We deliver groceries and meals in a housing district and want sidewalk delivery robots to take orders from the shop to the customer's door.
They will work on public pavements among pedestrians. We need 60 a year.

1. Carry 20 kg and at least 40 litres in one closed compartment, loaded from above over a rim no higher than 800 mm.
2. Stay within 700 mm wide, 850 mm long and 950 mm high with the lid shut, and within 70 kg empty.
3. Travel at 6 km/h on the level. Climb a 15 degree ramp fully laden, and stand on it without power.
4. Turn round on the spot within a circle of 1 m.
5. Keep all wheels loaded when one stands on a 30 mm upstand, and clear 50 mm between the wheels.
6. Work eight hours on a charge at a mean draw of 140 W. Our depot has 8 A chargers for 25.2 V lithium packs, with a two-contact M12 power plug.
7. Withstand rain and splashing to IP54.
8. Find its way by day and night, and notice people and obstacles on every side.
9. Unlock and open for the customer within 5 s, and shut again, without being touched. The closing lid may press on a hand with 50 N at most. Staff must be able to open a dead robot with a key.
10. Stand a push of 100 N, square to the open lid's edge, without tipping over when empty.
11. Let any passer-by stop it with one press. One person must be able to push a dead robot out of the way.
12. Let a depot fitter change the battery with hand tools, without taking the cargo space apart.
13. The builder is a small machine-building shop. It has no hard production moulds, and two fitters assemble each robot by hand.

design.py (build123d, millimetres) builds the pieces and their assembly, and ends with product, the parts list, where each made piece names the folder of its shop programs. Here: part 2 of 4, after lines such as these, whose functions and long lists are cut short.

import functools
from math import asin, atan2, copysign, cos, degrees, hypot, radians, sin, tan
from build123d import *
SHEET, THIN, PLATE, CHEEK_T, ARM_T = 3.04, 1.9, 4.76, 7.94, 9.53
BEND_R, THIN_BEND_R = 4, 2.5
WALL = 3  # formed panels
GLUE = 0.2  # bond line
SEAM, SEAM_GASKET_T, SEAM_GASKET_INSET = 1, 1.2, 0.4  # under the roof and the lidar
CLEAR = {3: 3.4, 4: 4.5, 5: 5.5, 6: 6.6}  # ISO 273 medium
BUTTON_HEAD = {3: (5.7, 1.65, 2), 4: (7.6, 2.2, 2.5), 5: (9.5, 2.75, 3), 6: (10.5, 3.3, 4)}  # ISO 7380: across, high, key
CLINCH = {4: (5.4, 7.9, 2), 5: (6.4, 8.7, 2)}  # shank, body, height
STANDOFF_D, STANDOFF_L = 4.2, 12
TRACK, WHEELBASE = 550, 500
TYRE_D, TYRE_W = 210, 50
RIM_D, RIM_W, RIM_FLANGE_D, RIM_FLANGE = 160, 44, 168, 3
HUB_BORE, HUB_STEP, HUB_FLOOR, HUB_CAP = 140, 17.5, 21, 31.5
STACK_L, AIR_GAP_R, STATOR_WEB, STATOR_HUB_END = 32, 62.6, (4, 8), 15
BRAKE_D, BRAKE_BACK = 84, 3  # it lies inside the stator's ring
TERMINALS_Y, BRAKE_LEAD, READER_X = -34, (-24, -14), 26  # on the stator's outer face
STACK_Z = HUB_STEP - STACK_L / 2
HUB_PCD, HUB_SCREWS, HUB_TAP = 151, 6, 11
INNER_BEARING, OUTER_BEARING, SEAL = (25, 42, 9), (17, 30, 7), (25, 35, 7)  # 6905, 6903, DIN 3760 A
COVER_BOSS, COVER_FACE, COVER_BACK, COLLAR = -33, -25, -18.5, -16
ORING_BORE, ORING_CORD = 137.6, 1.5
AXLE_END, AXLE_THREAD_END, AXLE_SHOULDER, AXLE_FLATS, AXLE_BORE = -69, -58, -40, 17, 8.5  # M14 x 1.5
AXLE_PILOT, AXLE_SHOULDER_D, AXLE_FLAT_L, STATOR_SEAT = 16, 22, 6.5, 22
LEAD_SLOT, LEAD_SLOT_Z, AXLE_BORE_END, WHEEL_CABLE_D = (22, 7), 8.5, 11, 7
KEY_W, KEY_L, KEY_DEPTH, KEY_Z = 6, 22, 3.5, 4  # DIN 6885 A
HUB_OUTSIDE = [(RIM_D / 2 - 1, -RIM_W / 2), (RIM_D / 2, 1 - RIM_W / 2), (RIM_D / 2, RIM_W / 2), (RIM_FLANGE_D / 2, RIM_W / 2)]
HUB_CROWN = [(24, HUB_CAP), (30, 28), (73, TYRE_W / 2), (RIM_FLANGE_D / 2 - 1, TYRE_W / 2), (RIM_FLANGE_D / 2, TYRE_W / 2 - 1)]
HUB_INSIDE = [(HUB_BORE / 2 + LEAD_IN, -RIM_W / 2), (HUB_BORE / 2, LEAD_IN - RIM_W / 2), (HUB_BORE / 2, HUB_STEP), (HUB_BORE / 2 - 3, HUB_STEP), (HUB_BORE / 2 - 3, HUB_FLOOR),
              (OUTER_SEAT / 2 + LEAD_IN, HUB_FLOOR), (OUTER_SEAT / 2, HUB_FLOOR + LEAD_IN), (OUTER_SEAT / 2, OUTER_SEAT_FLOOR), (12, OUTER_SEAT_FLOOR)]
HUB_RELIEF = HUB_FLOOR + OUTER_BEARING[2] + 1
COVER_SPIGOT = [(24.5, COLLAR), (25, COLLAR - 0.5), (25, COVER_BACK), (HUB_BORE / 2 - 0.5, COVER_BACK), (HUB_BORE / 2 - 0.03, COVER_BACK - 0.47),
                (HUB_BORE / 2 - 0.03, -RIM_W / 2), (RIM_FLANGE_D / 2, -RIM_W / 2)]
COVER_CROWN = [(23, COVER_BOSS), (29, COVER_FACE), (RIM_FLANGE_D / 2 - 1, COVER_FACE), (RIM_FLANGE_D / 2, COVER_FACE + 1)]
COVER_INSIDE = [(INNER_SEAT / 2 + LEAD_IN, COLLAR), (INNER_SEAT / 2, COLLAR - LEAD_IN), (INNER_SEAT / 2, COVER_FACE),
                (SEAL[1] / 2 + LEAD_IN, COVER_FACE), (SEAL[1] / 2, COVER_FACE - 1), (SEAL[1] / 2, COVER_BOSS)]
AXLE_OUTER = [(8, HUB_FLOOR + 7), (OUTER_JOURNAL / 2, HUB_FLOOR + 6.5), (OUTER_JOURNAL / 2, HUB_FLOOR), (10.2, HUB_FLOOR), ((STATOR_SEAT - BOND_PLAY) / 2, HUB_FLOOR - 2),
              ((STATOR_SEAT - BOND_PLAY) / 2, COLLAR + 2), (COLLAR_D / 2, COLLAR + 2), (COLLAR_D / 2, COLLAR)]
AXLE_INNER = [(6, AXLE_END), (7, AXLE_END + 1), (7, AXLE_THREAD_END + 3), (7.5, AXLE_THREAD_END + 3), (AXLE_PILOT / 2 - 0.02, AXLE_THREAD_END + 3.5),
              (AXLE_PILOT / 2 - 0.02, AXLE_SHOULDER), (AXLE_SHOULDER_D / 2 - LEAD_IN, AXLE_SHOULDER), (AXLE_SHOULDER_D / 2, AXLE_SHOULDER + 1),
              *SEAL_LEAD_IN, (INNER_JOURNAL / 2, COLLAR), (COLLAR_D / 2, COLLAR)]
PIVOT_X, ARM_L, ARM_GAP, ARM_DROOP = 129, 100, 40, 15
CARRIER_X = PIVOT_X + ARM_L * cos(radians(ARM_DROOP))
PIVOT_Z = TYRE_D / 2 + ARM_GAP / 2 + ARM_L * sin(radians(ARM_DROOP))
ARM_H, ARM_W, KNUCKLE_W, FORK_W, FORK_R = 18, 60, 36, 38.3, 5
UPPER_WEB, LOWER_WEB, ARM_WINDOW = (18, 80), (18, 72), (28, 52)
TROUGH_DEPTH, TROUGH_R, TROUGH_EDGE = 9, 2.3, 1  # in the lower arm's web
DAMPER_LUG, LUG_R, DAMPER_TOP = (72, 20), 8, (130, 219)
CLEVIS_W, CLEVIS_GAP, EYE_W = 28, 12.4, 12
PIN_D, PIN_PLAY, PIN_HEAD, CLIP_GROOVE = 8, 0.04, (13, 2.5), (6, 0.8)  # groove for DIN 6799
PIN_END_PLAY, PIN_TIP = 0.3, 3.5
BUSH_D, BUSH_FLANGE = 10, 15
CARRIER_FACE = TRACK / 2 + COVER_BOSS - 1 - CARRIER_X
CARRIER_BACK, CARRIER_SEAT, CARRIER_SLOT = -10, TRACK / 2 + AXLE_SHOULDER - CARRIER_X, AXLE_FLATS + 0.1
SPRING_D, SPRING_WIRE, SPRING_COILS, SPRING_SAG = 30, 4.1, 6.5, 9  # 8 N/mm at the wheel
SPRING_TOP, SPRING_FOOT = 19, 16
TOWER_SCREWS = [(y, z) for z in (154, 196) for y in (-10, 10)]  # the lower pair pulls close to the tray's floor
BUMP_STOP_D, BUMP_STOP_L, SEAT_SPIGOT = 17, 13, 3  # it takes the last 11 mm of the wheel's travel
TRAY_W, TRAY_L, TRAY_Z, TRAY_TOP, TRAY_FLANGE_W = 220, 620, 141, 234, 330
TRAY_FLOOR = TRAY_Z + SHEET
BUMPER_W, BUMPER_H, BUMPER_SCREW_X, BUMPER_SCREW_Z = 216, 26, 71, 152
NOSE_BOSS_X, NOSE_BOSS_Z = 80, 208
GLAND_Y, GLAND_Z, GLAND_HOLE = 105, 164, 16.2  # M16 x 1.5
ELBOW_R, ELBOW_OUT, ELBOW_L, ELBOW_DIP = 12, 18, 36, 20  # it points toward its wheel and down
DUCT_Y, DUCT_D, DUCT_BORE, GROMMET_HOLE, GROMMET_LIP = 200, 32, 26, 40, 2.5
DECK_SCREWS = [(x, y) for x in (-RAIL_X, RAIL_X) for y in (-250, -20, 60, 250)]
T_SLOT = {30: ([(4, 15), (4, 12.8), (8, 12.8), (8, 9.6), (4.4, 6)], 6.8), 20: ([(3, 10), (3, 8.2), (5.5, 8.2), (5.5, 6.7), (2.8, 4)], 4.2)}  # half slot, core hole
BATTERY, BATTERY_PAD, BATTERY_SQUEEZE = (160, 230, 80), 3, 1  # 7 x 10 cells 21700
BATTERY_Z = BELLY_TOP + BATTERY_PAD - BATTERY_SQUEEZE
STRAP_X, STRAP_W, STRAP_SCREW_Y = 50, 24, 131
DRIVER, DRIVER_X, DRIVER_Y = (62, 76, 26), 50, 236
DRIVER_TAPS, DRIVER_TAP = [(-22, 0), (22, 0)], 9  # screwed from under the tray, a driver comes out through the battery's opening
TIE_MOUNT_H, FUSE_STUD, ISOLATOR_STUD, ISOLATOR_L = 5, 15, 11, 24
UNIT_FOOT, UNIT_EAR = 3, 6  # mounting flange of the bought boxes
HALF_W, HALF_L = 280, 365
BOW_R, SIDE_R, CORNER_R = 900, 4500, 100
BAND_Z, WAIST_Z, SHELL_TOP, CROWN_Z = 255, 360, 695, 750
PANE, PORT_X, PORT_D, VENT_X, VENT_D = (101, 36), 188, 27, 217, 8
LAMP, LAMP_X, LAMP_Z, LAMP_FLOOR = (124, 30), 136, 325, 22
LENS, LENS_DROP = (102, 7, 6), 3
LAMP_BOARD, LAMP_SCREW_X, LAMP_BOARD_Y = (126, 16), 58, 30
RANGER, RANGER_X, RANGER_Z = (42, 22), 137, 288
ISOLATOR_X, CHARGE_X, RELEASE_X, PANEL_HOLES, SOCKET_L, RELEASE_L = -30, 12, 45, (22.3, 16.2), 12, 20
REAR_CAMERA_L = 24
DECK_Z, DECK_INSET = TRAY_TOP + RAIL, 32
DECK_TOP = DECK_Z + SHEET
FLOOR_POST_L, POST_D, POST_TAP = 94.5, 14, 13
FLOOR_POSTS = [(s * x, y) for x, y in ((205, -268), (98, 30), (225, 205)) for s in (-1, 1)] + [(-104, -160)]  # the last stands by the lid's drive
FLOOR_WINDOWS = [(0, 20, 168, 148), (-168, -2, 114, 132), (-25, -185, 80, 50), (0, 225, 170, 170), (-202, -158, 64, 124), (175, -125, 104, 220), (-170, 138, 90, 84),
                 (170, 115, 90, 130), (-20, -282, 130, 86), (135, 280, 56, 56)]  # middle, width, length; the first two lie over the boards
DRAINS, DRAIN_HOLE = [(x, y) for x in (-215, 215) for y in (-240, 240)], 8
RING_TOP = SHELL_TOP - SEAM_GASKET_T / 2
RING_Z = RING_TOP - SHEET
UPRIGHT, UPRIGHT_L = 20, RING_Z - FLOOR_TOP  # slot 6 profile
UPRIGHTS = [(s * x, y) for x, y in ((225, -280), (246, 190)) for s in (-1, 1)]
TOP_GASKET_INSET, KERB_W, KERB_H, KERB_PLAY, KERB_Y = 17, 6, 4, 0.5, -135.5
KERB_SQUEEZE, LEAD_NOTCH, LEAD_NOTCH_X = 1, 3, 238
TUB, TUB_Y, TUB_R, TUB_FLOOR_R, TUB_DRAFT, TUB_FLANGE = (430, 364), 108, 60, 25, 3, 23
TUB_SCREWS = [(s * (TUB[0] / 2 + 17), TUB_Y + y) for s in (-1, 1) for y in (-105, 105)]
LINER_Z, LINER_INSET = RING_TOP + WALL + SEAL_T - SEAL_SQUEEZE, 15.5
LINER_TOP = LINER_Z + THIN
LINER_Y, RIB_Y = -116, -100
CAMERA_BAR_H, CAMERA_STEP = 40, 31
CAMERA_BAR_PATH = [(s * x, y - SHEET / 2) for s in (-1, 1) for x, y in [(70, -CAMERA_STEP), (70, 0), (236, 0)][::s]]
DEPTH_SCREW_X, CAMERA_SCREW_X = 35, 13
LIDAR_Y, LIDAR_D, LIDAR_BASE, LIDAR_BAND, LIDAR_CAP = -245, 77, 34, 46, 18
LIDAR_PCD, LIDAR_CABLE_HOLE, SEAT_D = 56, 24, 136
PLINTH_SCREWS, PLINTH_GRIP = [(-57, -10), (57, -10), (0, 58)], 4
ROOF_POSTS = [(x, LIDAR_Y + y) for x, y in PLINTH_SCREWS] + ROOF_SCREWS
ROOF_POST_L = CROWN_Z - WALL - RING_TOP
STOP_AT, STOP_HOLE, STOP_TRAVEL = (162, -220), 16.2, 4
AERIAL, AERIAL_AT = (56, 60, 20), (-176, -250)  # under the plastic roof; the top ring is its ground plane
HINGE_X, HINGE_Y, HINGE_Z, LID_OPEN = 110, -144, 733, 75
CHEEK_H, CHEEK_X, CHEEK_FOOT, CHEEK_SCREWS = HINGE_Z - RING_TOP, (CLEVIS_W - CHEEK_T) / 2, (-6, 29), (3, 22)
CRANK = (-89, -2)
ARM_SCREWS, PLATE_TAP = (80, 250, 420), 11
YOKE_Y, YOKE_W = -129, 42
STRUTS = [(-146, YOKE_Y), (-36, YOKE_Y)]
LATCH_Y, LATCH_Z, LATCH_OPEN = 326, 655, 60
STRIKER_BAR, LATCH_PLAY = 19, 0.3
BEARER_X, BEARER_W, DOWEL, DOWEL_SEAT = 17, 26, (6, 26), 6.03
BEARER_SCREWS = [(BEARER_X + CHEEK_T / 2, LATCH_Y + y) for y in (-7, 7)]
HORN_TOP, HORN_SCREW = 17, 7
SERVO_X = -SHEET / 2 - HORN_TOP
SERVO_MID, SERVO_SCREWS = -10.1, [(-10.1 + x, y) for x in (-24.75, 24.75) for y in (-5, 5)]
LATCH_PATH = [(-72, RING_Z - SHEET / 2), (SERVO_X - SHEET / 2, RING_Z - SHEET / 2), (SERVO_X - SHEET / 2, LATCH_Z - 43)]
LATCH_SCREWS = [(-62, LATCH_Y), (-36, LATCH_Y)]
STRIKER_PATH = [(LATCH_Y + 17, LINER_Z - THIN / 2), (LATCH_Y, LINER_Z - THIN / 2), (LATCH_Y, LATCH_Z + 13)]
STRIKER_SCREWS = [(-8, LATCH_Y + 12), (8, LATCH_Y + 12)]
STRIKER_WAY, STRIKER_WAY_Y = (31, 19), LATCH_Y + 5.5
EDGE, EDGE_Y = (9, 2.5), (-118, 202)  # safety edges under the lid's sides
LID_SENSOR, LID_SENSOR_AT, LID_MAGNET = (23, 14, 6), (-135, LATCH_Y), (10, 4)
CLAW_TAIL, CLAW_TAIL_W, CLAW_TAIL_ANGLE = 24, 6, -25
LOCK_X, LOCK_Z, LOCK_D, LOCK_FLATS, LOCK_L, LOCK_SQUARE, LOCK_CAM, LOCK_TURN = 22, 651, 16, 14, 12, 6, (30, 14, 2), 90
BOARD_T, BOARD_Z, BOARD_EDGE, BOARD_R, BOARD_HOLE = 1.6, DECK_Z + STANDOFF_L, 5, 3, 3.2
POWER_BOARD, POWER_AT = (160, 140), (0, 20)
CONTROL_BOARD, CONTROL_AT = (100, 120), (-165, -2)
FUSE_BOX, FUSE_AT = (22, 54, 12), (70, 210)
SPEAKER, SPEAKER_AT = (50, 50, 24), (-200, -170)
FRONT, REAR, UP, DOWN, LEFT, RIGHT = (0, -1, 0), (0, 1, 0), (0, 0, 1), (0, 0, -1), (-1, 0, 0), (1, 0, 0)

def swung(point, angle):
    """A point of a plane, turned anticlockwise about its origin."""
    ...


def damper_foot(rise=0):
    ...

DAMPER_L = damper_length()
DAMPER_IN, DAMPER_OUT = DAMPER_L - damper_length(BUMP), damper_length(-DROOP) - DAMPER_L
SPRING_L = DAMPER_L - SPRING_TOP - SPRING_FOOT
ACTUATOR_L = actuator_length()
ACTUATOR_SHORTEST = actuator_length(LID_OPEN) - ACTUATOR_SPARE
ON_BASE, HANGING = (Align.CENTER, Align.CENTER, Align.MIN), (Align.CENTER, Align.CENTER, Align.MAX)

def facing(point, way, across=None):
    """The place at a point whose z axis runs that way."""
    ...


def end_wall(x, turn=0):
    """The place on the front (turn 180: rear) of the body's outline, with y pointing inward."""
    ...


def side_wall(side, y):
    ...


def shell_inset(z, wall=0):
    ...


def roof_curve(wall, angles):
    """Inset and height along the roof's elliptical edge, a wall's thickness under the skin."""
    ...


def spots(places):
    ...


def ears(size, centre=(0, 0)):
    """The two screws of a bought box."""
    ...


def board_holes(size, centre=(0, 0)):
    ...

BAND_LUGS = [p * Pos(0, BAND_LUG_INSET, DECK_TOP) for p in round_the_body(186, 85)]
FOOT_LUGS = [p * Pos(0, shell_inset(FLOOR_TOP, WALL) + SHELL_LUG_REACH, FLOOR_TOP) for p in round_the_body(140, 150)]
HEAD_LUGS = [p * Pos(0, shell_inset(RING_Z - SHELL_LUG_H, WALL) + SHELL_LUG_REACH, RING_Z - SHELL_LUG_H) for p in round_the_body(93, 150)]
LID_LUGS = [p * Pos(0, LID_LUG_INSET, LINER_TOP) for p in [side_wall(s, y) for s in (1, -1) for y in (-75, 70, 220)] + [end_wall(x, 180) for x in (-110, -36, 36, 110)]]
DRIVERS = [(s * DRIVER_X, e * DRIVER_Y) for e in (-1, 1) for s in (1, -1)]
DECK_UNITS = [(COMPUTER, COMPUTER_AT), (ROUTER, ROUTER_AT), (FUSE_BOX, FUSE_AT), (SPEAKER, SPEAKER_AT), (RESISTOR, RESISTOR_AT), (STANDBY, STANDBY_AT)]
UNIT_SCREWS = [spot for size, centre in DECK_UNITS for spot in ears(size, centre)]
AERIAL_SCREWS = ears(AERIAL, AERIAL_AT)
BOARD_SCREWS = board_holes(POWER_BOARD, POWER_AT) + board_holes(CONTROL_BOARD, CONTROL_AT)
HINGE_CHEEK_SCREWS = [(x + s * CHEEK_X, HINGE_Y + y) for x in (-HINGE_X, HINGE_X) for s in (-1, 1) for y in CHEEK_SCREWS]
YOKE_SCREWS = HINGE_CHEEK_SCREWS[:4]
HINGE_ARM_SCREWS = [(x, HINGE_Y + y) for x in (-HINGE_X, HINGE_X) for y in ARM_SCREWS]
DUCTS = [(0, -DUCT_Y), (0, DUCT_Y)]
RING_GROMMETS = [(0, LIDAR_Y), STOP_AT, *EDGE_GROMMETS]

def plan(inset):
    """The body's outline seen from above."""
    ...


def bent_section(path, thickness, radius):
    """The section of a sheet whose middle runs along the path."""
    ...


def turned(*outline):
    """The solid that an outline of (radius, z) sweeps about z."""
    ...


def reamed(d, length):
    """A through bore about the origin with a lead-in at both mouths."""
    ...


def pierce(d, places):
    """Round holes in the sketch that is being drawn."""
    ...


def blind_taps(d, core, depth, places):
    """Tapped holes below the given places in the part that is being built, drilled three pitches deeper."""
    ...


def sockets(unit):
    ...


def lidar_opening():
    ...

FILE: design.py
def arm_blank(web):
    """An H-shaped wishbone from its inner pivot along x, with a web between the forks."""
    with BuildPart() as arm:
        with BuildSketch(Plane.XZ):
            with Locations((ARM_L / 2, 0)):
                SlotCenterToCenter(ARM_L, ARM_H)
        extrude(amount=ARM_W / 2, both=True)
        with Locations(facing((0, 0, 0), REAR), facing((ARM_L, 0, 0), REAR)):
            add(reamed(BUSH_D, ARM_W), mode=Mode.SUBTRACT)
        with BuildSketch():
            with Locations((web[0] - ARM_L / 2, 0), (web[1] + ARM_L / 2, 0)):
                RectangleRounded(ARM_L, FORK_W, FORK_R)
        extrude(amount=ARM_H, both=True, mode=Mode.SUBTRACT)
    return arm.part


def make_lower_arm():
    """Its web is sunk between the legs: at droop the wheel's lead dips into this trough, and leaves it over a chamfer."""
    top = ARM_H / 2
    half = [(FORK_W / 2, top - TROUGH_DEPTH), (FORK_W / 2, top - TROUGH_EDGE), (FORK_W / 2 + TROUGH_EDGE, top)]
    with BuildPart() as arm:
        add(arm_blank(LOWER_WEB))
        with BuildSketch(Plane.YZ) as trough:
            Polygon(*half, *[(-y, z) for y, z in half[::-1]], align=None)
            fillet(trough.vertices().group_by(Axis.Y)[0], TROUGH_R)
        extrude(amount=2 * ARM_L, both=True, mode=Mode.SUBTRACT)
    return arm.part


def make_upper_arm():
    x, z = DAMPER_LUG
    with BuildPart() as arm:
        with BuildSketch(Plane.XZ) as lug:
            with Locations((x, z)):
                Circle(LUG_R)
                Rectangle(2 * LUG_R, z, align=(Align.CENTER, Align.MAX))
            with Locations((x - 2 * LUG_R, 0)):
                Rectangle(2 * LUG_R, ARM_H)
            fillet(lug.vertices().sort_by_distance((x - LUG_R, ARM_H / 2))[0], 8.5)
            pierce(PIN_D, [DAMPER_LUG])
        extrude(amount=CLEVIS_W / 2, both=True)
        Box(2 * ARM_L, CLEVIS_GAP, 4 * z, mode=Mode.SUBTRACT)
        add(arm_blank(UPPER_WEB))
        with BuildSketch():
            with Locations((sum(ARM_WINDOW) / 2, 0)):
                RectangleRounded(ARM_WINDOW[1] - ARM_WINDOW[0], FORK_W, FORK_R)
        extrude(amount=ARM_H, both=True, mode=Mode.SUBTRACT)
    return arm.part


def make_carrier():
    """Its origin lies on the axle, between the two pins. The slot for the axle's flats stands upright, so that the shoulder bears above and below the bore."""
    with BuildPart() as carrier:
        with BuildSketch(Plane.XZ):
            with Locations(((CARRIER_FACE + CARRIER_BACK) / 2, 0)):
                RectangleRounded(CARRIER_FACE - CARRIER_BACK, ARM_GAP + 20, 9)
        extrude(amount=KNUCKLE_W / 2, both=True)
        with Locations(facing((CARRIER_SEAT, 0, 0), RIGHT)):
            Box(CARRIER_SLOT, 2 * ARM_GAP, 20, align=ON_BASE, mode=Mode.SUBTRACT)
        with Locations(facing(((CARRIER_SEAT + CARRIER_BACK) / 2, 0, 0), RIGHT)):
            add(reamed(AXLE_PILOT, CARRIER_SEAT - CARRIER_BACK), mode=Mode.SUBTRACT)
        with Locations(*[facing((0, 0, s * ARM_GAP / 2), REAR) for s in (-1, 1)]):
            add(reamed(PIN_D, KNUCKLE_W), mode=Mode.SUBTRACT)
    return carrier.part


def pin_outline(grip):
    """From the tip to the head, whose underside is z = 0."""
    r, tip = (PIN_D - PIN_PLAY) / 2, -grip - PIN_TIP
    return [(r - 0.8, tip), (r, tip + 0.8), (r, 0), (PIN_HEAD[0] / 2, 0), (PIN_HEAD[0] / 2, PIN_HEAD[1])]


def headed_pin(grip):
    with BuildPart() as pin:
        add(turned((0, -grip - PIN_TIP), *pin_outline(grip), (0, PIN_HEAD[1])))
        with BuildSketch(Plane.XY.offset(-grip - PIN_END_PLAY)):
            Circle(PIN_D)
            Circle(CLIP_GROOVE[0] / 2, mode=Mode.SUBTRACT)
        extrude(amount=-CLIP_GROOVE[1], mode=Mode.SUBTRACT)
    return pin.part


def make_pivot_pin():
    return headed_pin(ARM_W)


def make_clevis_pin():
    return headed_pin(CLEVIS_W)


def make_spring():
    with BuildPart() as spring:
        Cylinder(SPRING_D / 2, SPRING_L, align=ON_BASE)
        Hole(SPRING_D / 2 - SPRING_WIRE)
    return spring.part


# Wheel

def make_hub():
    with BuildPart() as hub:
        add(turned(*HUB_OUTSIDE, *HUB_CROWN[::-1], (0, HUB_CAP), (0, HUB_RELIEF), (HUB_INSIDE[-1][0], HUB_RELIEF), *HUB_INSIDE[::-1]))
        blind_taps(4, 3.3, HUB_TAP, [p * facing((0, 0, -RIM_W / 2), DOWN) for p in PolarLocations(HUB_PCD / 2, HUB_SCREWS)])
    return hub.part


def make_hub_cover():
    with BuildPart() as cover:
        add(turned(*COVER_CROWN, *COVER_SPIGOT[::-1], *COVER_INSIDE))
        with BuildSketch(Plane.XY.offset(-RIM_W / 2)):  # O-ring groove
            Circle(HUB_BORE / 2)
            Circle(ORING_BORE / 2, mode=Mode.SUBTRACT)
        extrude(amount=2, mode=Mode.SUBTRACT)
        with PolarLocations(HUB_PCD / 2, HUB_SCREWS):
            Hole(CLEAR[4] / 2)
    return cover.part


def make_axle():
    with BuildPart() as axle:
        add(turned((0, AXLE_END), *AXLE_INNER, *AXLE_OUTER[-2::-1], (0, AXLE_OUTER[0][1])))
        with BuildSketch(Plane.XY.offset(AXLE_THREAD_END)):  # thread relief
            Circle(7)
            Circle(5.9, mode=Mode.SUBTRACT)
        extrude(amount=3, mode=Mode.SUBTRACT)
        add(turned((0, AXLE_END), (AXLE_BORE / 2, AXLE_END), (AXLE_BORE / 2, AXLE_BORE_END), (0, AXLE_BORE_END + 0.3 * AXLE_BORE)), mode=Mode.SUBTRACT)
        with BuildSketch(Plane.XZ):  # the cores come out here, beside the stator's outer face
            with Locations((0, LEAD_SLOT_Z)):
                SlotOverall(*LEAD_SLOT, rotation=90)
        extrude(amount=STATOR_SEAT, mode=Mode.SUBTRACT)
        with Locations(*[(0, s * (AXLE_FLATS / 2 + 2), AXLE_SHOULDER) for s in (-1, 1)]):
            Box(20, 4, AXLE_FLAT_L, align=ON_BASE, mode=Mode.SUBTRACT)
        with BuildSketch(Plane.XZ.offset(KEY_DEPTH - STATOR_SEAT / 2)):
            with Locations((0, KEY_Z)):
                SlotOverall(KEY_L, KEY_W, rotation=90)
        extrude(amount=-KEY_W, mode=Mode.SUBTRACT)
    return axle.part


# Frame

def make_deck():
    with BuildPart() as deck:
        with BuildSketch():
            add(plan(DECK_INSET))
            pierce(CLEAR[6], DECK_SCREWS)
            pierce(CLEAR[5], FLOOR_POSTS)
            pierce(CLEAR[4], spots(BAND_LUGS))
            pierce(CLINCH[4][0], UNIT_SCREWS)
            pierce(DRAIN_HOLE, DRAINS)
            pierce(STANDOFF_D, BOARD_SCREWS)
            pierce(GROMMET_HOLE, DUCTS)
            with Locations(SPEAKER_AT), GridLocations(8, 0, 4, 1):
                SlotOverall(28, 4, rotation=90, mode=Mode.SUBTRACT)
        extrude(amount=SHEET)
    return deck.part


def tapped_post(length):
    with BuildPart() as post:
        Cylinder(POST_D / 2, length, align=ON_BASE)
        chamfer(post.edges().filter_by(GeomType.CIRCLE), 0.5)
        blind_taps(5, 4.2, POST_TAP, [facing((0, 0, 0), DOWN), Pos(0, 0, length)])
    return post.part


def make_floor_post():
    return tapped_post(FLOOR_POST_L)


def make_roof_post():
    return tapped_post(ROOF_POST_L)


def make_cargo_floor():
    """Carries the tub; with the tub out, its windows open the electrics."""
    with BuildPart() as floor:
        with BuildSketch():
            add(plan(WALL + 1.5))
            for x, y, wide, long in FLOOR_WINDOWS:
                with Locations((x, y)):
                    RectangleRounded(wide, long, 15, mode=Mode.SUBTRACT)
            pierce(CLEAR[5], FLOOR_POSTS + UPRIGHTS + STRUTS)
            pierce(CLEAR[4], YOKE_SCREWS + spots(FOOT_LUGS))
        extrude(amount=PLATE)
    return floor.part


def crank_way():
    """Where the actuator's fork and the crank swing through."""
    with BuildSketch() as way:
        with Locations((-HINGE_X, HINGE_Y - 74)):
            RectangleRounded(CLEVIS_W + 8, 64, 3)
        with Locations((-HINGE_X, HINGE_Y - 22)):
            RectangleRounded(11.5, 50, 1)
    return way.sketch


def make_top_ring():
    with BuildPart() as ring:
        with BuildSketch():
            add(plan(shell_inset(RING_TOP, WALL) + 1))
            with Locations((0, TUB_Y)):
                RectangleRounded(TUB[0] + 2 * WALL + 12, TUB[1] + 2 * WALL + 12, TUB_R + WALL + 6, mode=Mode.SUBTRACT)
            add(crank_way(), mode=Mode.SUBTRACT)
            with Locations((0, STRIKER_WAY_Y)):
                RectangleRounded(*STRIKER_WAY, 1, mode=Mode.SUBTRACT)
            pierce(GROMMET_HOLE, RING_GROMMETS)
            pierce(CLEAR[5], UPRIGHTS + STRUTS + ROOF_POSTS)
            pierce(CLEAR[4], spots(HEAD_LUGS) + HINGE_CHEEK_SCREWS + LATCH_SCREWS + BEARER_SCREWS)
            pierce(CLINCH[4][0], TUB_SCREWS + AERIAL_SCREWS)
        extrude(amount=SHEET)
    return ring.part


def make_camera_bar():
    with BuildPart() as bar:
        extrude(bent_section(CAMERA_BAR_PATH, SHEET, BEND_R), CAMERA_BAR_H / 2, both=True)
        with BuildSketch(Plane.XZ):
            with GridLocations(PORT_X, 0, 3, 1):
                Circle(8)
            with GridLocations(2 * PORT_X, 0, 2, 1), GridLocations(2 * CAMERA_SCREW_X, 0, 2, 1):
                Circle(CLEAR[3] / 2)
            with GridLocations(2 * DEPTH_SCREW_X, 0, 2, 1):
                Circle(CLEAR[3] / 2)
            with GridLocations(2 * UPRIGHTS[1][0], 0, 2, 1):
                Circle(CLEAR[4] / 2)
        extrude(amount=2 * CAMERA_STEP, mode=Mode.SUBTRACT)
    return bar.part


def make_lidar_seat():
    with BuildPart() as seat:
        with BuildSketch():
            Circle(SEAT_D / 2)
            pierce(LIDAR_CABLE_HOLE, [(0, 0)])
            pierce(CLEAR[4], [(-LIDAR_PCD / 2, 0), (LIDAR_PCD / 2, 0)])
            pierce(CLEAR[5], PLINTH_SCREWS)
        extrude(amount=SHEET)
    return seat.part


def make_seat_gasket():
    with BuildPart() as gasket:
        with BuildSketch():
            Circle(SEAT_D / 2)
            split(bisect_by=Plane.XZ.offset(LIDAR_CABLE_HOLE / 2 + 10), keep=Keep.BOTTOM)  # the roof falls away in front
            add(Pos(0, -LIDAR_Y) * lidar_opening(), mode=Mode.SUBTRACT)
            pierce(CLEAR[5], PLINTH_SCREWS)
        extrude(amount=SEAM_GASKET_T)
    return gasket.part


# Lid, hinges and latch

def make_lid_liner():
    with BuildPart() as liner:
        with BuildSketch():
            add(plan(LINER_INSET))
            with Locations((0, LINER_Y - HALF_L / 2)):
                Rectangle(3 * HALF_W, HALF_L, mode=Mode.SUBTRACT)
            with Locations((-HINGE_X, HINGE_Y), (HINGE_X, HINGE_Y)):
                RectangleRounded(CLEVIS_W + 4, 78, 2, mode=Mode.SUBTRACT)
            pierce(CLEAR[4], spots(LID_LUGS))
            pierce(CLEAR[5], HINGE_ARM_SCREWS)
            pierce(CLINCH[4][0], STRIKER_SCREWS)
        extrude(amount=THIN)
    return liner.part


def rib_outline(y, foot):
    """What lies under the skin of roof and lid at y, from the height foot upward."""
    half = side_wall(1, y).position.X
    curve = [(half - inset, z - foot) for inset, z in roof_curve(WALL + GLUE, range(18, 91, 8))]
    with BuildSketch() as outline:
        with BuildLine():
            Spline(*curve)
            Polyline(curve[-1], (0, curve[-1][1]), (0, curve[0][1]), curve[0])
        make_face()
        Rectangle(2 * HALF_W, 20, align=(Align.CENTER, Align.MAX), mode=Mode.SUBTRACT)
        mirror(about=Plane.YZ)
    return outline.sketch


def make_lid_rib():
    """Closes the lid's front between skin and liner."""
    with BuildPart() as rib:
        with BuildSketch():
            add(rib_outline(RIB_Y, LINER_TOP))
            with GridLocations(2 * HINGE_X, 0, 2, 1):
                Rectangle(ARM_T + 1, 40, mode=Mode.SUBTRACT)
        extrude(amount=WALL)
    return rib.part


def make_roof_rib():
    """Closes the roof's rear against what comes through the lid's seams. It presses on the kerb, and steps over the hinges and the safety edges' leads."""
    foot = SHELL_TOP + SEAM / 2
    kerb = RING_TOP + KERB_H - foot
    with BuildPart() as rib:
        with BuildSketch():
            add(rib_outline(KERB_Y, foot))
            Rectangle(2 * (side_wall(1, KERB_Y).position.X - TOP_GASKET_INSET), 2 * (kerb - KERB_SQUEEZE), mode=Mode.SUBTRACT)
            with GridLocations(2 * HINGE_X, 0, 2, 1):
                Rectangle(CLEVIS_W + 1, 2 * (HINGE_Z + 9 - foot), mode=Mode.SUBTRACT)
            with GridLocations(2 * LEAD_NOTCH_X, 0, 2, 1):
                SlotOverall(2 * (kerb + LEAD_NOTCH), LEAD_NOTCH, rotation=90, mode=Mode.SUBTRACT)
        extrude(amount=WALL)
    return rib.part


def swan_neck(cranked):
    """About the hinge's axis: the crank at -x, the spar that carries the liner at +x."""
    foot, end = LINER_TOP - HINGE_Z, ARM_SCREWS[-1] + 15
    with BuildPart() as arm:
        with BuildSketch() as side:
            corners = [(-14 if cranked else -9, 0, 0), (-4, -36, 8), (37, -36, 2), (37, foot, 0), (end, foot, 0), (end, -11, 5), (33, -11, 4), (24, -22, 5), (14, -22, 3), (8, 0, 0)]
            Polygon(*[c[:2] for c in corners], align=None)
            for x, y, radius in corners:
                if radius:
                    fillet(side.vertices().sort_by_distance((x, y))[0], radius)
            if cranked:
                SlotCenterPoint((CRANK[0] / 2, CRANK[1] / 2), (0, 0), 20)
                pierce(PIN_D, [CRANK])
            else:
                Circle(10)
            pierce(BUSH_D, [(0, 0)])
        extrude(amount=ARM_T)
        blind_taps(5, 4.2, PLATE_TAP, [facing((x, foot, ARM_T / 2), FRONT) for x in ARM_SCREWS])
    return arm.part


def make_crank_arm():
    return swan_neck(True)


def make_hinge_arm():
    return swan_neck(False)


def make_yoke():
    """Two yokes and two struts close the actuator's force, 1350 N when a hand forces the lid past open, in a frame of their own."""
    (left, _), (right, _) = STRUTS
    with BuildPart() as yoke:
        with BuildSketch():
            with Locations(((left + right) / 2, YOKE_Y)):
                RectangleRounded(right - left + UPRIGHT, YOKE_W, 5)
            add(crank_way(), mode=Mode.SUBTRACT)
            pierce(CLEAR[5], STRUTS)
            pierce(CLEAR[4], YOKE_SCREWS)
        extrude(amount=CHEEK_T)
    return yoke.part


def make_cheek():
    """Two of these make the clevis of a hinge or of the actuator's foot."""
    with BuildPart() as cheek:
        with BuildSketch():
            Polygon(*[(x, -CHEEK_H) for x in CHEEK_FOOT], (CHEEK_FOOT[1], 16 - CHEEK_H), (8, 6), (-10, 0), align=None)
            Circle(10)
            pierce(PIN_D, [(0, 0)])
        extrude(amount=CHEEK_T)
        blind_taps(4, 3.3, PLATE_TAP, [facing((x, -CHEEK_H, CHEEK_T / 2), FRONT) for x in CHEEK_SCREWS])
    return cheek.part


def make_latch_bracket():
    with BuildPart() as bracket:
        extrude(Plane.XZ * bent_section(LATCH_PATH, SHEET, BEND_R), 16, both=True)
        with BuildSketch(Plane.YZ):
            with Locations((0, LATCH_Z + SERVO_MID)):
                Rectangle(20.6, 41)
            with Locations(*[(y, LATCH_Z + z) for z, y in SERVO_SCREWS]):
                Circle(CLEAR[3] / 2)
        extrude(amount=2 * SERVO_X, mode=Mode.SUBTRACT)
        with Locations(*[(x, 0, RING_Z) for x, _ in LATCH_SCREWS]):
            Hole(CLINCH[4][0] / 2, SHEET)
    return bracket.part


def make_latch_bearer():
    """Its dowel stands in the claw's eye and takes a pull on the lid off the servo's shaft; the servo's wide holes let the eye be centred."""
    top = RING_Z - LATCH_Z
    with BuildPart() as bearer:
        with BuildSketch():
            Rectangle(BEARER_W, top, align=(Align.CENTER, Align.MIN))
            Circle(BEARER_W / 2)
            pierce(DOWEL_SEAT, [(0, 0)])
        extrude(amount=CHEEK_T)
        blind_taps(4, 3.3, PLATE_TAP, [facing((y - LATCH_Y, top, CHEEK_T / 2), REAR) for _, y in BEARER_SCREWS])
    return bearer.part


def make_latch_claw():
    """Its ramp catches the striker up to 4 mm high and draws the lid down onto the seal. The lock's cam lifts its tail and turns it 42 degrees, 10 more than frees the striker."""
    hook = STRIKER_BAR + LATCH_PLAY
    with BuildPart() as claw:
        with BuildSketch() as side:
            Polygon((-10, 0), (-3, 0), (-3, hook), (1.5, hook), (11.5, hook + 1.3), (11.5, hook + 3), (4, 26), (-10, 26), align=None)
            fillet(side.vertices().sort_by_distance((-10, 26))[0], 6)
            fillet(side.vertices().sort_by_distance((-3, hook))[0], 1.5)
            Circle(12)
            SlotCenterPoint(swung((CLAW_TAIL / 2, 0), CLAW_TAIL_ANGLE), (0, 0), CLAW_TAIL_W)
            pierce(DOWEL[0] + 0.4, [(0, 0)])
            pierce(CLEAR[3], [(-HORN_SCREW, 0), (HORN_SCREW, 0)])
        extrude(amount=SHEET)
    return claw.part


def make_striker():
    with BuildPart() as striker:
        extrude(Plane.YZ * bent_section(STRIKER_PATH, THIN, THIN_BEND_R), 13.5, both=True)
        with Locations((0, LATCH_Y, LATCH_Z + STRIKER_BAR)):
            Box(10, 2 * THIN, 11, align=ON_BASE, mode=Mode.SUBTRACT)
        with Locations(*[(x, y, LINER_Z) for x, y in STRIKER_SCREWS]):
            Hole(CLEAR[4] / 2, THIN)
    return striker.part


# Circuit boards

def bare_board(size, holes):
    with BuildPart() as board:
        with BuildSketch():
            RectangleRounded(*size, BOARD_R)
            pierce(BOARD_HOLE, holes)
        extrude(amount=BOARD_T)
    return board.part


def make_power_board():
    return bare_board(POWER_BOARD, board_holes(POWER_BOARD))


def make_control_board():
    return bare_board(CONTROL_BOARD, board_holes(CONTROL_BOARD))


def make_lamp_board():
    return bare_board(LAMP_BOARD, [(-LAMP_SCREW_X, 0), (LAMP_SCREW_X, 0)])


# Standard parts

@functools.cache
def make_button_screw(d, length):
    across, high, key = BUTTON_HEAD[d]
    with BuildPart() as screw:
        add(turned((0, -length), (0.38 * d, -length), (d / 2, 0.12 * d - length), (d / 2, 0), (across / 2, 0), (across / 2, 0.15 * high),
                   (0.42 * across, 0.55 * high), (0.62 * key, high), (0, high)))
        with BuildSketch(Plane.XY.offset(high)):
            RegularPolygon(key / 2, 6, major_radius=False)
        extrude(amount=-0.65 * high, mode=Mode.SUBTRACT)
    return screw.part


def make_tapping_screw():
    with BuildPart() as screw:
        add(turned((0, -9.5), (0.3, -9.5), (1.45, -7.2), (1.45, 0), (2.75, 0), (2.75, 1.4), (1.8, 2.4), (0, 2.4)))
        with Locations((0, 0, 2.4)):
            Box(3, 0.7, 2.4, mode=Mode.SUBTRACT)
            Box(0.7, 3, 2.4, mode=Mode.SUBTRACT)
    return screw.part


def make_nut(d, flats, high):
    with BuildPart() as nut:
        with BuildSketch():
            RegularPolygon(flats / 2, 6, major_radius=False)
            Circle(d / 2, mode=Mode.SUBTRACT)
        extrude(amount=high)
    return nut.part


def make_lock_nut():
    with BuildPart() as nut:
        add(make_nut(3, 5.5, 2.4))
        add(turned((1.5, 2.4), (2.6, 2.4), (2.2, 4), (1.5, 4)))
    return nut.part


def make_dowel():
    r, length = DOWEL[0] / 2, DOWEL[1]
    return turned((0, 0), (r - 0.2, 0), (r, 0.6), (r, length - 0.6), (r - 0.2, length), (0, length))


@functools.cache
def make_clinch_nut(d):
    shank, across, high = CLINCH[d]
    return turned((d / 2, -0.9), (shank / 2, -0.9), (shank / 2, 0), (across / 2, 0), (across / 2, high), (d / 2, high))


def make_sleeve(bore, outside, start, end):
    return turned((bore / 2, start), (outside / 2, start), (outside / 2, end), (bore / 2, end))


def make_slot_nut(size, d):
    """z = 0 bears under the slot's lips."""
    (neck, _), _, (wide, _), *_ = T_SLOT[size][0]
    half = [(wide - 2.5, -0.75 * d), (wide - 0.7, -0.3 * d), (wide - 0.7, 0), (neck - 0.15, 0), (neck - 0.15, 1.2)]
    with BuildPart() as nut:
        with BuildSketch(Plane.XZ):
            Polygon(*half, *[(-x, z) for x, z in half[::-1]], align=None)
        extrude(amount=1.5 * d, both=True)
        Hole(d / 2)
    return nut.part


def make_e_clip():
    with BuildPart() as clip:
        with BuildSketch():
            Circle(6)
            Circle(CLIP_GROOVE[0] / 2, mode=Mode.SUBTRACT)
            Rectangle(7, 5.2, align=(Align.MIN, Align.CENTER), mode=Mode.SUBTRACT)
        extrude(amount=0.7)
    return clip.part


def make_bush(length):
    r = PIN_D / 2 + 0.02
    return turned((r, 1 - length), (BUSH_D / 2 - 0.3, 1 - length), (BUSH_D / 2, 1.8 - length), (BUSH_D / 2, 0), (BUSH_FLANGE / 2, 0), (BUSH_FLANGE / 2, 1), (r, 1))


def make_bearing_ring(size, outer):
    bore, outside, width = size
    parting = bore + 0.32 * (outside - bore)
    with BuildPart() as ring:
        add(make_sleeve(*((parting + 0.5, outside) if outer else (bore, parting)), 0, width))
        chamfer(ring.edges().filter_by(GeomType.CIRCLE).group_by(SortBy.RADIUS)[-1 if outer else 0], 0.3)
    return ring.part


def make_shaft_seal():
    r, outside, width = SEAL[0] / 2, SEAL[1] / 2, SEAL[2]
    return turned((r + 1.5, 0), (outside - 0.5, 0), (outside, 0.7), (outside, width - 0.7), (outside - 0.5, width), (outside - 2, width), (outside - 2, 2),
                  (r + 2.3, 2), (r + 2.5, width - 0.4), (r + 1.6, width - 0.4), (r, 5), (r + 1.4, 2))


def make_o_ring():
    with BuildPart() as ring:
        Torus((ORING_BORE + ORING_CORD) / 2, ORING_CORD / 2)
    return ring.part


def make_key():
    with BuildPart() as key:
        with BuildSketch():
            SlotOverall(KEY_L - 0.2, KEY_W)
        extrude(amount=KEY_W)
    return key.part


def make_grommet():
    r, hole = DUCT_D / 2 - 0.5, GROMMET_HOLE / 2
    low, high = -GROMMET_LIP, SHEET + GROMMET_LIP
    return turned((r, low), (hole + 3, low), (hole + 3, 0), (hole, 0), (hole, SHEET), (hole + 3, SHEET), (hole + 3, high), (r, high))


def make_gland():
    """An elbow: the thread points to -z, the cable leaves along x."""
    rise, straight, r = ELBOW_OUT - ELBOW_R, ELBOW_L - ELBOW_R, WHEEL_CABLE_D / 2 + 0.05
    with BuildPart() as gland:
        add(make_sleeve(11, 16, -8, rise))
        add(make_nut(16, 19, 3.5))
        with BuildSketch(Plane.XY.offset(rise)):
            Circle(8)
            Circle(5.5, mode=Mode.SUBTRACT)
        revolve(axis=Axis((ELBOW_R, 0, rise), REAR), revolution_arc=90)
        with Locations(facing((ELBOW_R, 0, ELBOW_OUT), RIGHT)):
            add(turned((5.5, 0), (8, 0), (8, 5), (10.6, 5), (10.6, straight - 6), (7.6, straight), (r, straight), (r, straight - 10), (5.5, straight - 10)))
    return gland.part


def make_lead_bush():
    barbs = [corner for z in (1, 3, 5) for corner in ((AXLE_BORE / 2, z), (AXLE_BORE / 2 + 0.25, z))]
    r = WHEEL_CABLE_D / 2 - 0.1
    return turned((r, -2), (5.5, -2), (5.5, 0), (AXLE_BORE / 2, 0), *barbs, (AXLE_BORE / 2, 7), (r + 0.45, 8), (r, 8))


def make_drain_valve():
    r = DRAIN_HOLE / 2
    return turned((0.25, -10), (1, -10), (r, -3), (r + 1.5, 0), (r, 0), (r, SHEET), (r + 1.5, SHEET), (r + 1.5, SHEET + 0.8), (r - 1.2, SHEET + 0.8), (r - 1.2, -3))


def make_tie_mount():
    with BuildPart() as mount:
        Box(19, 19, 1.5, align=ON_BASE)
        Box(9, 8, TIE_MOUNT_H, align=ON_BASE)
        with Locations((0, 0, 1.5)):
            Box(5, 8, 2, align=ON_BASE, mode=Mode.SUBTRACT)
    return mount.part


# Bought units

def make_tyre():
    r, rim, half = TYRE_D / 2, RIM_D / 2 + 0.05, TYRE_W / 2  # bonded to the rim
    with BuildPart() as tyre:
        with BuildSketch(Plane.XZ):
            with BuildLine():
                Polyline((r - 17, half), (RIM_FLANGE_D / 2 + 1, RIM_W / 2), (rim, RIM_W / 2), (rim, -RIM_W / 2), (RIM_FLANGE_D / 2 + 1, -RIM_W / 2), (r - 17, -half))
                for s in (-1, 1):
                    ThreePointArc((r - 17, s * half), (r - 9, s * (half - 2.5)), (r - 3.5, s * (half - 9)))
                ThreePointArc((r - 3.5, 9 - half), (r, 0), (r - 3.5, half - 9))
            make_face()
            with Locations((r, -5), (r, 5), (r - 2.5, -14), (r - 2.5, 14)):
                Rectangle(5, 2, mode=Mode.SUBTRACT)
        revolve(axis=Axis.Z)
    return tyre.part


def keyed_bore():
    Hole(STATOR_SEAT / 2)
    with Locations((0, STATOR_SEAT / 2, 0)):
        Box(KEY_W, 2 * (KEY_W - KEY_DEPTH) + 0.6, 60, mode=Mode.SUBTRACT)

def make_stator():
    """27 wound teeth on a dished carrier. The cores come out through the notch in its hub and are soldered on its open face."""
    (back, face), ring, foot = STATOR_WEB, BRAKE_D / 2 + 1, HUB_STEP - STACK_L
    with BuildPart() as stator:
        add(turned((0, BRAKE_BACK), (16, BRAKE_BACK), (16, back), (ring, back), (ring, foot), (ring + 5, foot), (ring + 5, HUB_STEP), (ring, HUB_STEP), (ring, face),
                   (16, face), (16, STATOR_HUB_END), (0, STATOR_HUB_END)))
        with Locations((0, 0, STACK_Z)):
            with PolarLocations(AIR_GAP_R - 9, 27):
                Box(13, 9, STACK_L + 4)
            with PolarLocations(AIR_GAP_R - 1.6, 27):
                Box(2.4, 12, STACK_L)
        with Locations((0, TERMINALS_Y, face)):
            Box(28, 5, 8, align=(Align.CENTER, Align.MAX, Align.MIN))
        with Locations((0, -STATOR_SEAT / 2, face)):
            Box(2 * LEAD_SLOT[1], 12, STATOR_HUB_END, align=ON_BASE, mode=Mode.SUBTRACT)
        with Locations(BRAKE_LEAD):
            Hole(5)
        keyed_bore()
    return stator.part


def make_magnet_ring():
    with BuildPart() as ring:  # 30 magnets in a steel band
        add(make_sleeve(HUB_BORE - 8, HUB_BORE - 0.06, HUB_STEP - STACK_L, HUB_STEP))
        chamfer(ring.edges().filter_by(GeomType.CIRCLE).group_by(SortBy.RADIUS)[-1], 0.6)
        with Locations((0, 0, STACK_Z)), PolarLocations(AIR_GAP_R + 2.1, 30):
            Box(3.2, 12, STACK_L)
    return ring.part


def make_brake():
    with BuildPart() as brake:
        add(turned((0, COLLAR + 2), (28, COLLAR + 2), (28, COVER_BACK + 1.8), (BRAKE_D / 2, COVER_BACK + 1.8), (BRAKE_D / 2, BRAKE_BACK), (0, BRAKE_BACK)))
        keyed_bore()
    return brake.part


def make_encoder_reader():
    with BuildPart() as reader:
        with Locations((READER_X, 0, STATOR_WEB[1])):
            Box(11, 16, 10.4, align=ON_BASE)
    return reader.part


def damper_eye(z, neck):
    with Locations(facing((0, 0, z), REAR)):
        Cylinder(8.5, EYE_W)
    with Locations((0, 0, z + neck / 2)):
        Box(12, EYE_W, abs(neck))
    with Locations(facing((0, 0, z), REAR)):
        Hole(PIN_D / 2 + 0.02)


def make_damper_body():
    end = 22 + DAMPER_IN + 5 + DAMPER_OUT
    with BuildPart() as body:
        add(turned((0, SPRING_TOP - 4), (16, SPRING_TOP - 4), (16, SPRING_TOP), (10, SPRING_TOP), (10, end + 4), (4.05, end + 4), (4.05, end), (8, end), (8, 22), (0, 22)))
        damper_eye(0, 16)
    return body.part


def make_damper_rod():
    piston, seat = 22 + DAMPER_IN, DAMPER_L - SPRING_FOOT
    with BuildPart() as rod:
        add(turned((0, piston), (7.95, piston), (7.95, piston + 5), (4, piston + 5), (4, seat + 2), (7, seat + 2), (7, seat + 6), (0, seat + 6)))
        damper_eye(DAMPER_L, -12)
    return rod.part


def make_spring_seat():
    with BuildPart() as seat:  # slips sideways onto the rod; the spring keeps it on the rod's collar
        add(turned((4, 0), (9, 0), (9, -SEAT_SPIGOT), (10.5, -SEAT_SPIGOT), (10.5, 0), (15, 0), (15, 2), (9, 3.5), (7.05, 3.5), (7.05, 2), (4, 2)))
        Box(8, SPRING_D, 8, align=(Align.CENTER, Align.MIN, Align.CENTER), mode=Mode.SUBTRACT)
    return seat.part


def make_bump_stop():
    r = BUMP_STOP_D / 2
    return turned((4, -BUMP_STOP_L), (r - 2, -BUMP_STOP_L), (r, 3 - BUMP_STOP_L), (r - 1.5, -BUMP_STOP_L / 2), (r, -3), (r, 0), (4, 0))


def make_actuator():
    """Gearbox, tube and motor; the rear pin runs along x at the origin."""
    mouth = ACTUATOR_SHORTEST - 24
    with BuildPart() as actuator:
        with BuildSketch(Plane.XY.offset(16)):
            with Locations((19, 0)):
                SlotCenterToCenter(38, 44)
        extrude(amount=30)
        fillet(actuator.edges().filter_by(Plane.XY), 2.5)
        with Locations((0, 0, 46)):
            Cylinder(16.5, mouth - 46, align=ON_BASE)
            Cylinder(10.1, mouth, align=ON_BASE, mode=Mode.SUBTRACT)
        with Locations((38, 0, 46)):
            Cylinder(17, 58, align=ON_BASE)
        Box(11.6, 20, 16, align=ON_BASE)
        with Locations(facing((0, 0, 0), RIGHT)):
            Cylinder(10, 11.6)
            Hole(PIN_D / 2 + 0.02, 10)
    return actuator.part


def make_actuator_rod():
    with BuildPart() as rod:
        with Locations(facing((0, 0, ACTUATOR_L), RIGHT)):
            Cylinder(10, CLEVIS_W)
        with Locations((0, 0, ACTUATOR_L)):
            Box(CLEVIS_W, 20, 24, align=HANGING)
            Cylinder(9.99, ACTUATOR_SHORTEST - 50, align=HANGING)
            Box(ARM_T + 0.6, 22, 36, mode=Mode.SUBTRACT)
        with Locations(facing((0, 0, ACTUATOR_L), RIGHT)):
            Hole(PIN_D / 2)
    return rod.part


def make_servo():
    with BuildPart() as servo:  # standard size
        with Locations((SERVO_MID, 0, 10)):
            Box(40.4, 20, 36.7, align=HANGING)
        with BuildSketch():
            with Locations((SERVO_MID, 0)):
                RectangleRounded(54.5, 20, 1.6)
            pierce(4.4, SERVO_SCREWS)
        extrude(amount=2.5)
        Cylinder(6.5, 11.6, align=ON_BASE)
        with Locations((0, 0, 11.6)):
            Hole(3, 8)
    return servo.part


def make_servo_horn():
    with BuildPart() as horn:  # splined output with its metal disc
        add(turned((0, 3.7), (2.95, 3.7), (2.95, 11.8), (4.5, 11.8), (4.5, HORN_TOP - 3.5), (10, HORN_TOP - 3.5), (10, HORN_TOP), (0, HORN_TOP)))
        with GridLocations(0, 2 * HORN_SCREW, 1, 2):
            Hole(1.5)
    return horn.part


def make_battery():
    with BuildPart() as battery:
        Box(*BATTERY, align=ON_BASE)
        fillet(battery.edges(), 4)
        with Locations((-STRAP_X, 0, BATTERY[2]), (STRAP_X, 0, BATTERY[2])):
            Box(STRAP_W + 0.6, BATTERY[1], THIN, align=HANGING, mode=Mode.SUBTRACT)
        sockets("Battery")
    return battery.part


def flanged_box(size, unit=None, fins=0):
    """A bought box with an ear at each side, its sockets and cooling fins."""
    with BuildPart() as box:
        Box(*size, align=ON_BASE)
        fillet(box.edges().filter_by(Axis.Z), 3)
        with BuildSketch():
            RectangleRounded(size[0] + 4 * UNIT_EAR, size[1] - 10, 3)
            pierce(CLEAR[4], ears(size))
        extrude(amount=UNIT_FOOT)
        if fins:
            with Locations((0, 0, size[2])), GridLocations(8, 0, fins, 1):
                Box(5, size[1], 12, align=HANGING, mode=Mode.SUBTRACT)
        if unit:
            sockets(unit)
    return box.part


def make_motor_driver():
    with BuildPart() as driver:
        Box(*DRIVER, align=ON_BASE)
        fillet(driver.edges().filter_by(Axis.Z), 3)
        with Locations(*DRIVER_TAPS):
            Hole(2, DRIVER_TAP)
        sockets("Motor driver")
    return driver.part


def make_fuse_holder():
    with BuildPart() as holder:
        add(flanged_box(FUSE_BOX))
        with Locations((0, 0, FUSE_BOX[2])):
            Box(12, 14, 6, align=ON_BASE)
            with GridLocations(0, 2 * FUSE_STUD, 1, 2):
                Cylinder(2.5, 10, align=ON_BASE)
    return holder.part


def make_fuse_cover():
    wide, long, high = FUSE_BOX
    with BuildPart() as cover:
        with Locations((0, 0, high)):
            Box(wide, long, 13, align=ON_BASE)
            fillet(cover.edges().filter_by(Axis.Z), 3)
            Box(wide - 3, long - 3, 11.5, align=ON_BASE, mode=Mode.SUBTRACT)
            with Locations((-wide / 2, -FUSE_STUD), (0, long / 2)):
                Box(11, 11, 9, align=ON_BASE, mode=Mode.SUBTRACT)
    return cover.part


def make_speaker():
    with BuildPart() as speaker:  # fires down through the deck
        add(flanged_box(SPEAKER, "Speaker"))
        Cone(21, 8, 7, align=ON_BASE, mode=Mode.SUBTRACT)
    return speaker.part


def make_isolator():
    """z = 0 lies behind the panel; the key stands in front of it, the two studs behind."""
    with BuildPart() as isolator:
        add(turned((0, -ISOLATOR_L), (21, -ISOLATOR_L), (21, 0), (11, 0), (11, 12), (7, 12), (7, 16), (0, 16)))
        with Locations((0, 0, 16)):
            Box(6, 20, 10, align=ON_BASE)
        with Locations((0, 0, -ISOLATOR_L)), GridLocations(2 * ISOLATOR_STUD, 0, 2, 1):
            Cylinder(2.5, 11, align=HANGING)
    return isolator.part


def make_charge_socket():
    with BuildPart() as socket:  # M12 power, IEC 61076-2-111; the live contacts lie deep in the insert
        add(turned((0, -12), (8, -12), (8, 0), (10, 0), (10, 4), (7.5, 4), (7.5, SOCKET_L), (6, SOCKET_L), (6, 2), (4.1, 2), (4.1, SOCKET_L - 1), (0, SOCKET_L - 1)))
        with Locations((0, 0, SOCKET_L - 1)), GridLocations(5, 0, 2, 1):
            Hole(0.8, 7)
        with Locations((0, 0, -12)), GridLocations(6, 0, 2, 1):
            Cylinder(1.25, 4, align=HANGING)
    return socket.part


def make_socket_cap():
    return turned((0, 0), (4.5, 0), (4.5, -6), (6, -6), (6, 0), (8, 0), (8, 7), (7, 8), (0, 8))


def make_release_switch():
    with BuildPart() as switch:  # its key is drawn out
        add(turned((0, -RELEASE_L), (7.5, -RELEASE_L), (7.5, -10), (8, -10), (8, 0), (10, 0), (9, 4), (0, 4)))
        with Locations((0, 0, 4)):
            Box(1.6, 7, 12, mode=Mode.SUBTRACT)
        with Locations((0, 0, -RELEASE_L)), GridLocations(7, 7, 2, 2):
            Box(2.8, 0.5, 4, align=HANGING)
    return switch.part


def make_lock_body():
    with BuildPart() as body:
        Cylinder(LOCK_D / 2, LOCK_L - 0.2, align=HANGING)
        Box(LOCK_FLATS, LOCK_D, LOCK_L, align=HANGING, mode=Mode.INTERSECT)
        Cone(10, 9, 3, align=ON_BASE)
        Hole(5.55)
    return body.part


def make_lock_plug():
    with BuildPart() as plug:
        add(turned((0, -LOCK_L), (5.5, -LOCK_L), (5.5, 3), (0, 3)))
        with Locations((0, 0, -LOCK_L)):
            Box(LOCK_SQUARE, LOCK_SQUARE, LOCK_CAM[2] - 0.2, align=HANGING)
            Hole(2, 5)
        with Locations((0, 0, 3)):
            Box(1.6, 7, 16, mode=Mode.SUBTRACT)
    return plug.part


def make_lock_cam():
    reach, wide, thick = LOCK_CAM
    with BuildPart() as cam:
        with BuildSketch(Plane.XY.offset(-LOCK_L)):
            with Locations((0, wide / 2)):
                RectangleRounded(wide, reach + wide / 2, 4, align=(Align.CENTER, Align.MAX))
            Rectangle(LOCK_SQUARE + 0.05, LOCK_SQUARE + 0.05, mode=Mode.SUBTRACT)
        extrude(amount=-thick)
    return cam.part


def make_safety_edge():
    """A ribbon switch on the top gasket, right under the lid's edge; it follows the side's bow."""
    outer = SIDE_R - shell_inset(SHELL_TOP, SEAM_GASKET_INSET)
    with BuildPart() as edge:
        with BuildSketch():
            with Locations((0, SIDE_R)):
                Circle(outer)
                Circle(outer - EDGE[0], mode=Mode.SUBTRACT)
            Rectangle(EDGE_Y[1] - EDGE_Y[0], HALF_W, mode=Mode.INTERSECT)
        extrude(amount=EDGE[1])
    return edge.part


def make_lid_sensor():
    with BuildPart() as sensor:  # feels the lid's magnet through the top ring
        Box(*LID_SENSOR, align=HANGING)
        fillet(sensor.edges().filter_by(Axis.Z), 2)
    return sensor.part


def make_lid_magnet():
    with BuildPart() as magnet:
        Cylinder(LID_MAGNET[0] / 2, LID_MAGNET[1], align=ON_BASE)
    return magnet.part


def make_range_sensor():
    """z = 0 is bonded behind the band; two transducers look out of the oval nose."""
    with BuildPart() as sensor:
        with BuildSketch():
            SlotOverall(RANGER[0] + 10, RANGER[1] + 6)
        extrude(amount=-13)
        with BuildSketch():
            SlotOverall(RANGER[0] - 2, RANGER[1] - 2)
        extrude(amount=WALL + 1)
        fillet(sensor.edges().group_by(Axis.Z)[-1], 1.5)
        with Locations((0, 0, WALL + 1)), GridLocations(17, 0, 2, 1):
            Hole(4.5, 2.5)
        sockets("Range sensor")
    return sensor.part


def make_depth_camera():
    with BuildPart() as camera:
        with BuildSketch():
            RectangleRounded(PANE[0] - 1.5, PANE[1] - 1.5, 4.5)
        extrude(amount=28)
        with Locations((0, 0, 28)), GridLocations(30, 0, 3, 1):
            Hole(5, 0.3)
        with GridLocations(2 * DEPTH_SCREW_X, 0, 2, 1):
            Hole(1.5, 7)
        sockets("Depth camera")
    return camera.part


def make_corner_camera():
    with BuildPart() as camera:
        Box(34, 32, 26, align=ON_BASE)
        fillet(camera.edges().filter_by(Axis.Z), 3)
        add(turned((0, 26), (PORT_D / 2 - 0.75, 26), (PORT_D / 2 - 0.75, 37), (9, 37), (6, 35), (0, 36.5)))
        with GridLocations(2 * CAMERA_SCREW_X, 0, 2, 1):
            Hole(1.5, 7)
        sockets("Corner camera")
    return camera.part


def make_rear_camera():
    return turned((0, -REAR_CAMERA_L), (10, -REAR_CAMERA_L), (10, -12), (11, -12), (11, 0), (14, 0), (13, 3), (7, 3), (5, 4.5), (0, 5.2))


def make_vent_plug():
    return turned((0, -4.5), (VENT_D / 2 - 0.1, -4.5), (VENT_D / 2 - 0.1, 0), (6.5, 0), (6.5, 1), (4, 2.2), (0, 2.2))


def make_lidar_base():
    with BuildPart() as base:
        Cylinder(LIDAR_D / 2, LIDAR_BASE, align=ON_BASE)
        with GridLocations(LIDAR_PCD, 0, 2, 1):
            Hole(2, 9)
        sockets("Lidar base")
    return base.part


def make_lidar_window():
    with BuildPart() as window:
        with Locations((0, 0, LIDAR_BASE)):
            Cylinder(LIDAR_D / 2 - 0.5, LIDAR_BAND, align=ON_BASE)
    return window.part


def make_lidar_cap():
    r, z = LIDAR_D / 2, LIDAR_BASE + LIDAR_BAND
    with BuildPart() as cap:
        with BuildSketch(Plane.XZ):
            with BuildLine():
                Polyline((0, z + LIDAR_CAP), (0, z), (r, z), (r, z + 6))
                Spline((r, z + 6), (r - 8, z + LIDAR_CAP - 5), (0, z + LIDAR_CAP), tangents=((0, 1), (-1, 0)))
            make_face()
        revolve(axis=Axis.Z)
    return cap.part


def make_stop_switch():
    with BuildPart() as switch:
        add(turned((0, -28), (7.5, -28), (7.5, -10), (8, -10), (8, 0), (11, 0), (11, 3), (6.1, 3), (6.1, -9), (0, -9)))
        with Locations((0, 0, -28)), GridLocations(7, 7, 2, 2):
            Box(2.8, 0.5, 6, align=HANGING)
    return switch.part


def make_stop_knob():
    return turned((0, STOP_TRAVEL - 9), (6, STOP_TRAVEL - 9), (6, 3 + STOP_TRAVEL), (13, 3 + STOP_TRAVEL), (14, 15), (0, 15))


def make_stop_cap():
    return turned((0, 15), (16.5, 15), (17.5, 16), (17.5, 23), (12, 26), (0, 27))


# Places of the copies. Right and left are as seen from the front.

def placed(piece, places):
    return [place * piece for place in places]


def level(points, z, way=UP):
    return [facing((x, y, z), way) for x, y in points]


def within(frames, *places):
    return [frame * place for frame in frames for place in places]


def point(place, local=(0, 0, 0)):
    return [round(v, 3) for v in (place * Pos(*local)).position]


def heading(place, local=UP):
    return [round(v, 5) for v in (place * Pos(*local)).position - place.position]


def pins_at(points, grip):
    """Pins through these points of each corner, their heads toward the robot's ends."""
    return [facing((s * x, e * (WHEELBASE + grip) / 2, z), (0, e, 0)) for s, e in CORNERS.values() for x, z in points]


def clips_on(pins, grip):
    return within(pins, Pos(0, 0, -grip - PIN_END_PLAY - 0.75))


CORNERS = {"front right": (1, -1), "front left": (-1, -1), "rear right": (1, 1), "rear left": (-1, 1)}
ends = [Rot(0, 0, 0), Rot(0, 0, 180)]
tray_ends = within(ends, Pos(0, -TRAY_L / 2))
corners = [Pos(0, e * WHEELBASE / 2) * Rot(0, 0, 90 - 90 * s) for s, e in CORNERS.values()]
upper_arms = within(corners, Pos(PIVOT_X, 0, PIVOT_Z) * Rot(0, ARM_DROOP, 0))
lower_arms = within(corners, Pos(PIVOT_X, 0, PIVOT_Z - ARM_GAP) * Rot(0, ARM_DROOP, 0))
carriers = within(corners, Pos(CARRIER_X, 0, TYRE_D / 2))
dampers = within(corners, Pos(DAMPER_TOP[0], 0, DAMPER_TOP[1]) * Rot(0, degrees(atan2(damper_foot()[0] - DAMPER_TOP[0], damper_foot()[1] - DAMPER_TOP[1])), 0))
wheels = within(corners, facing((TRACK / 2, 0, TYRE_D / 2), RIGHT, UP))
arm_bushes = within([arm for pair in zip(upper_arms, lower_arms) for arm in pair], *[facing((x, s * FORK_W / 2, 0), (0, -s, 0)) for x in (0, ARM_L) for s in (-1, 1)])
pivot_pins = pins_at([(PIVOT_X, PIVOT_Z), (PIVOT_X, PIVOT_Z - ARM_GAP), (CARRIER_X, (TYRE_D + ARM_GAP) / 2), (CARRIER_X, (TYRE_D - ARM_GAP) / 2)], ARM_W)
tower_screws = within(corners, *[facing((TRAY_W / 2 - SHEET - CHEEK_T, y, z), LEFT) for y, z in TOWER_SCREWS])
doublers = within(corners, facing((TRAY_W / 2 - SHEET - CHEEK_T, 0, 0), RIGHT))
hub_screws = within(wheels, *level(spots(PolarLocations(HUB_PCD / 2, HUB_SCREWS)), COVER_FACE, DOWN))
glands = [facing((s * TRAY_W / 2, e * GLAND_Y, GLAND_Z), (s, 0, 0), (0, e, -tan(radians(ELBOW_DIP)))) for s, e in CORNERS.values()]
drivers = [Pos(x, y, TRAY_FLOOR) * Rot(0, 0, 180 * (y > 0)) for x, y in DRIVERS]
battery = Pos(0, 0, BATTERY_Z)
nose_bosses = within(tray_ends, *[facing((x, 0, NOSE_BOSS_Z), REAR) for x in (-NOSE_BOSS_X, NOSE_BOSS_X)])
nose_screws = within(nose_bosses, Pos(0, 0, PLATE))
bumper_nuts = within(tray_ends, *[facing((x, PLATE, BUMPER_SCREW_Z), REAR) for x in (-BUMPER_SCREW_X, BUMPER_SCREW_X)])
bumper_screws = within(bumper_nuts, facing((0, 0, -2 * PLATE), DOWN))
computer, router, fuse_holder, speaker, resistor, standby = level([centre for _, centre in DECK_UNITS], DECK_TOP)
aerial = Pos(*AERIAL_AT, RING_TOP)
lamps = [end_wall(x, turn) * Pos(0, 0, LAMP_Z) for turn in (0, 180) for x in (-LAMP_X, LAMP_X)]
lenses = within(lamps, facing((0, LAMP_FLOOR + LENS[2] - 2, -LENS_DROP), FRONT))
lamp_boards = within(lamps, facing((0, LAMP_BOARD_Y + BOARD_T, -LENS_DROP), FRONT))
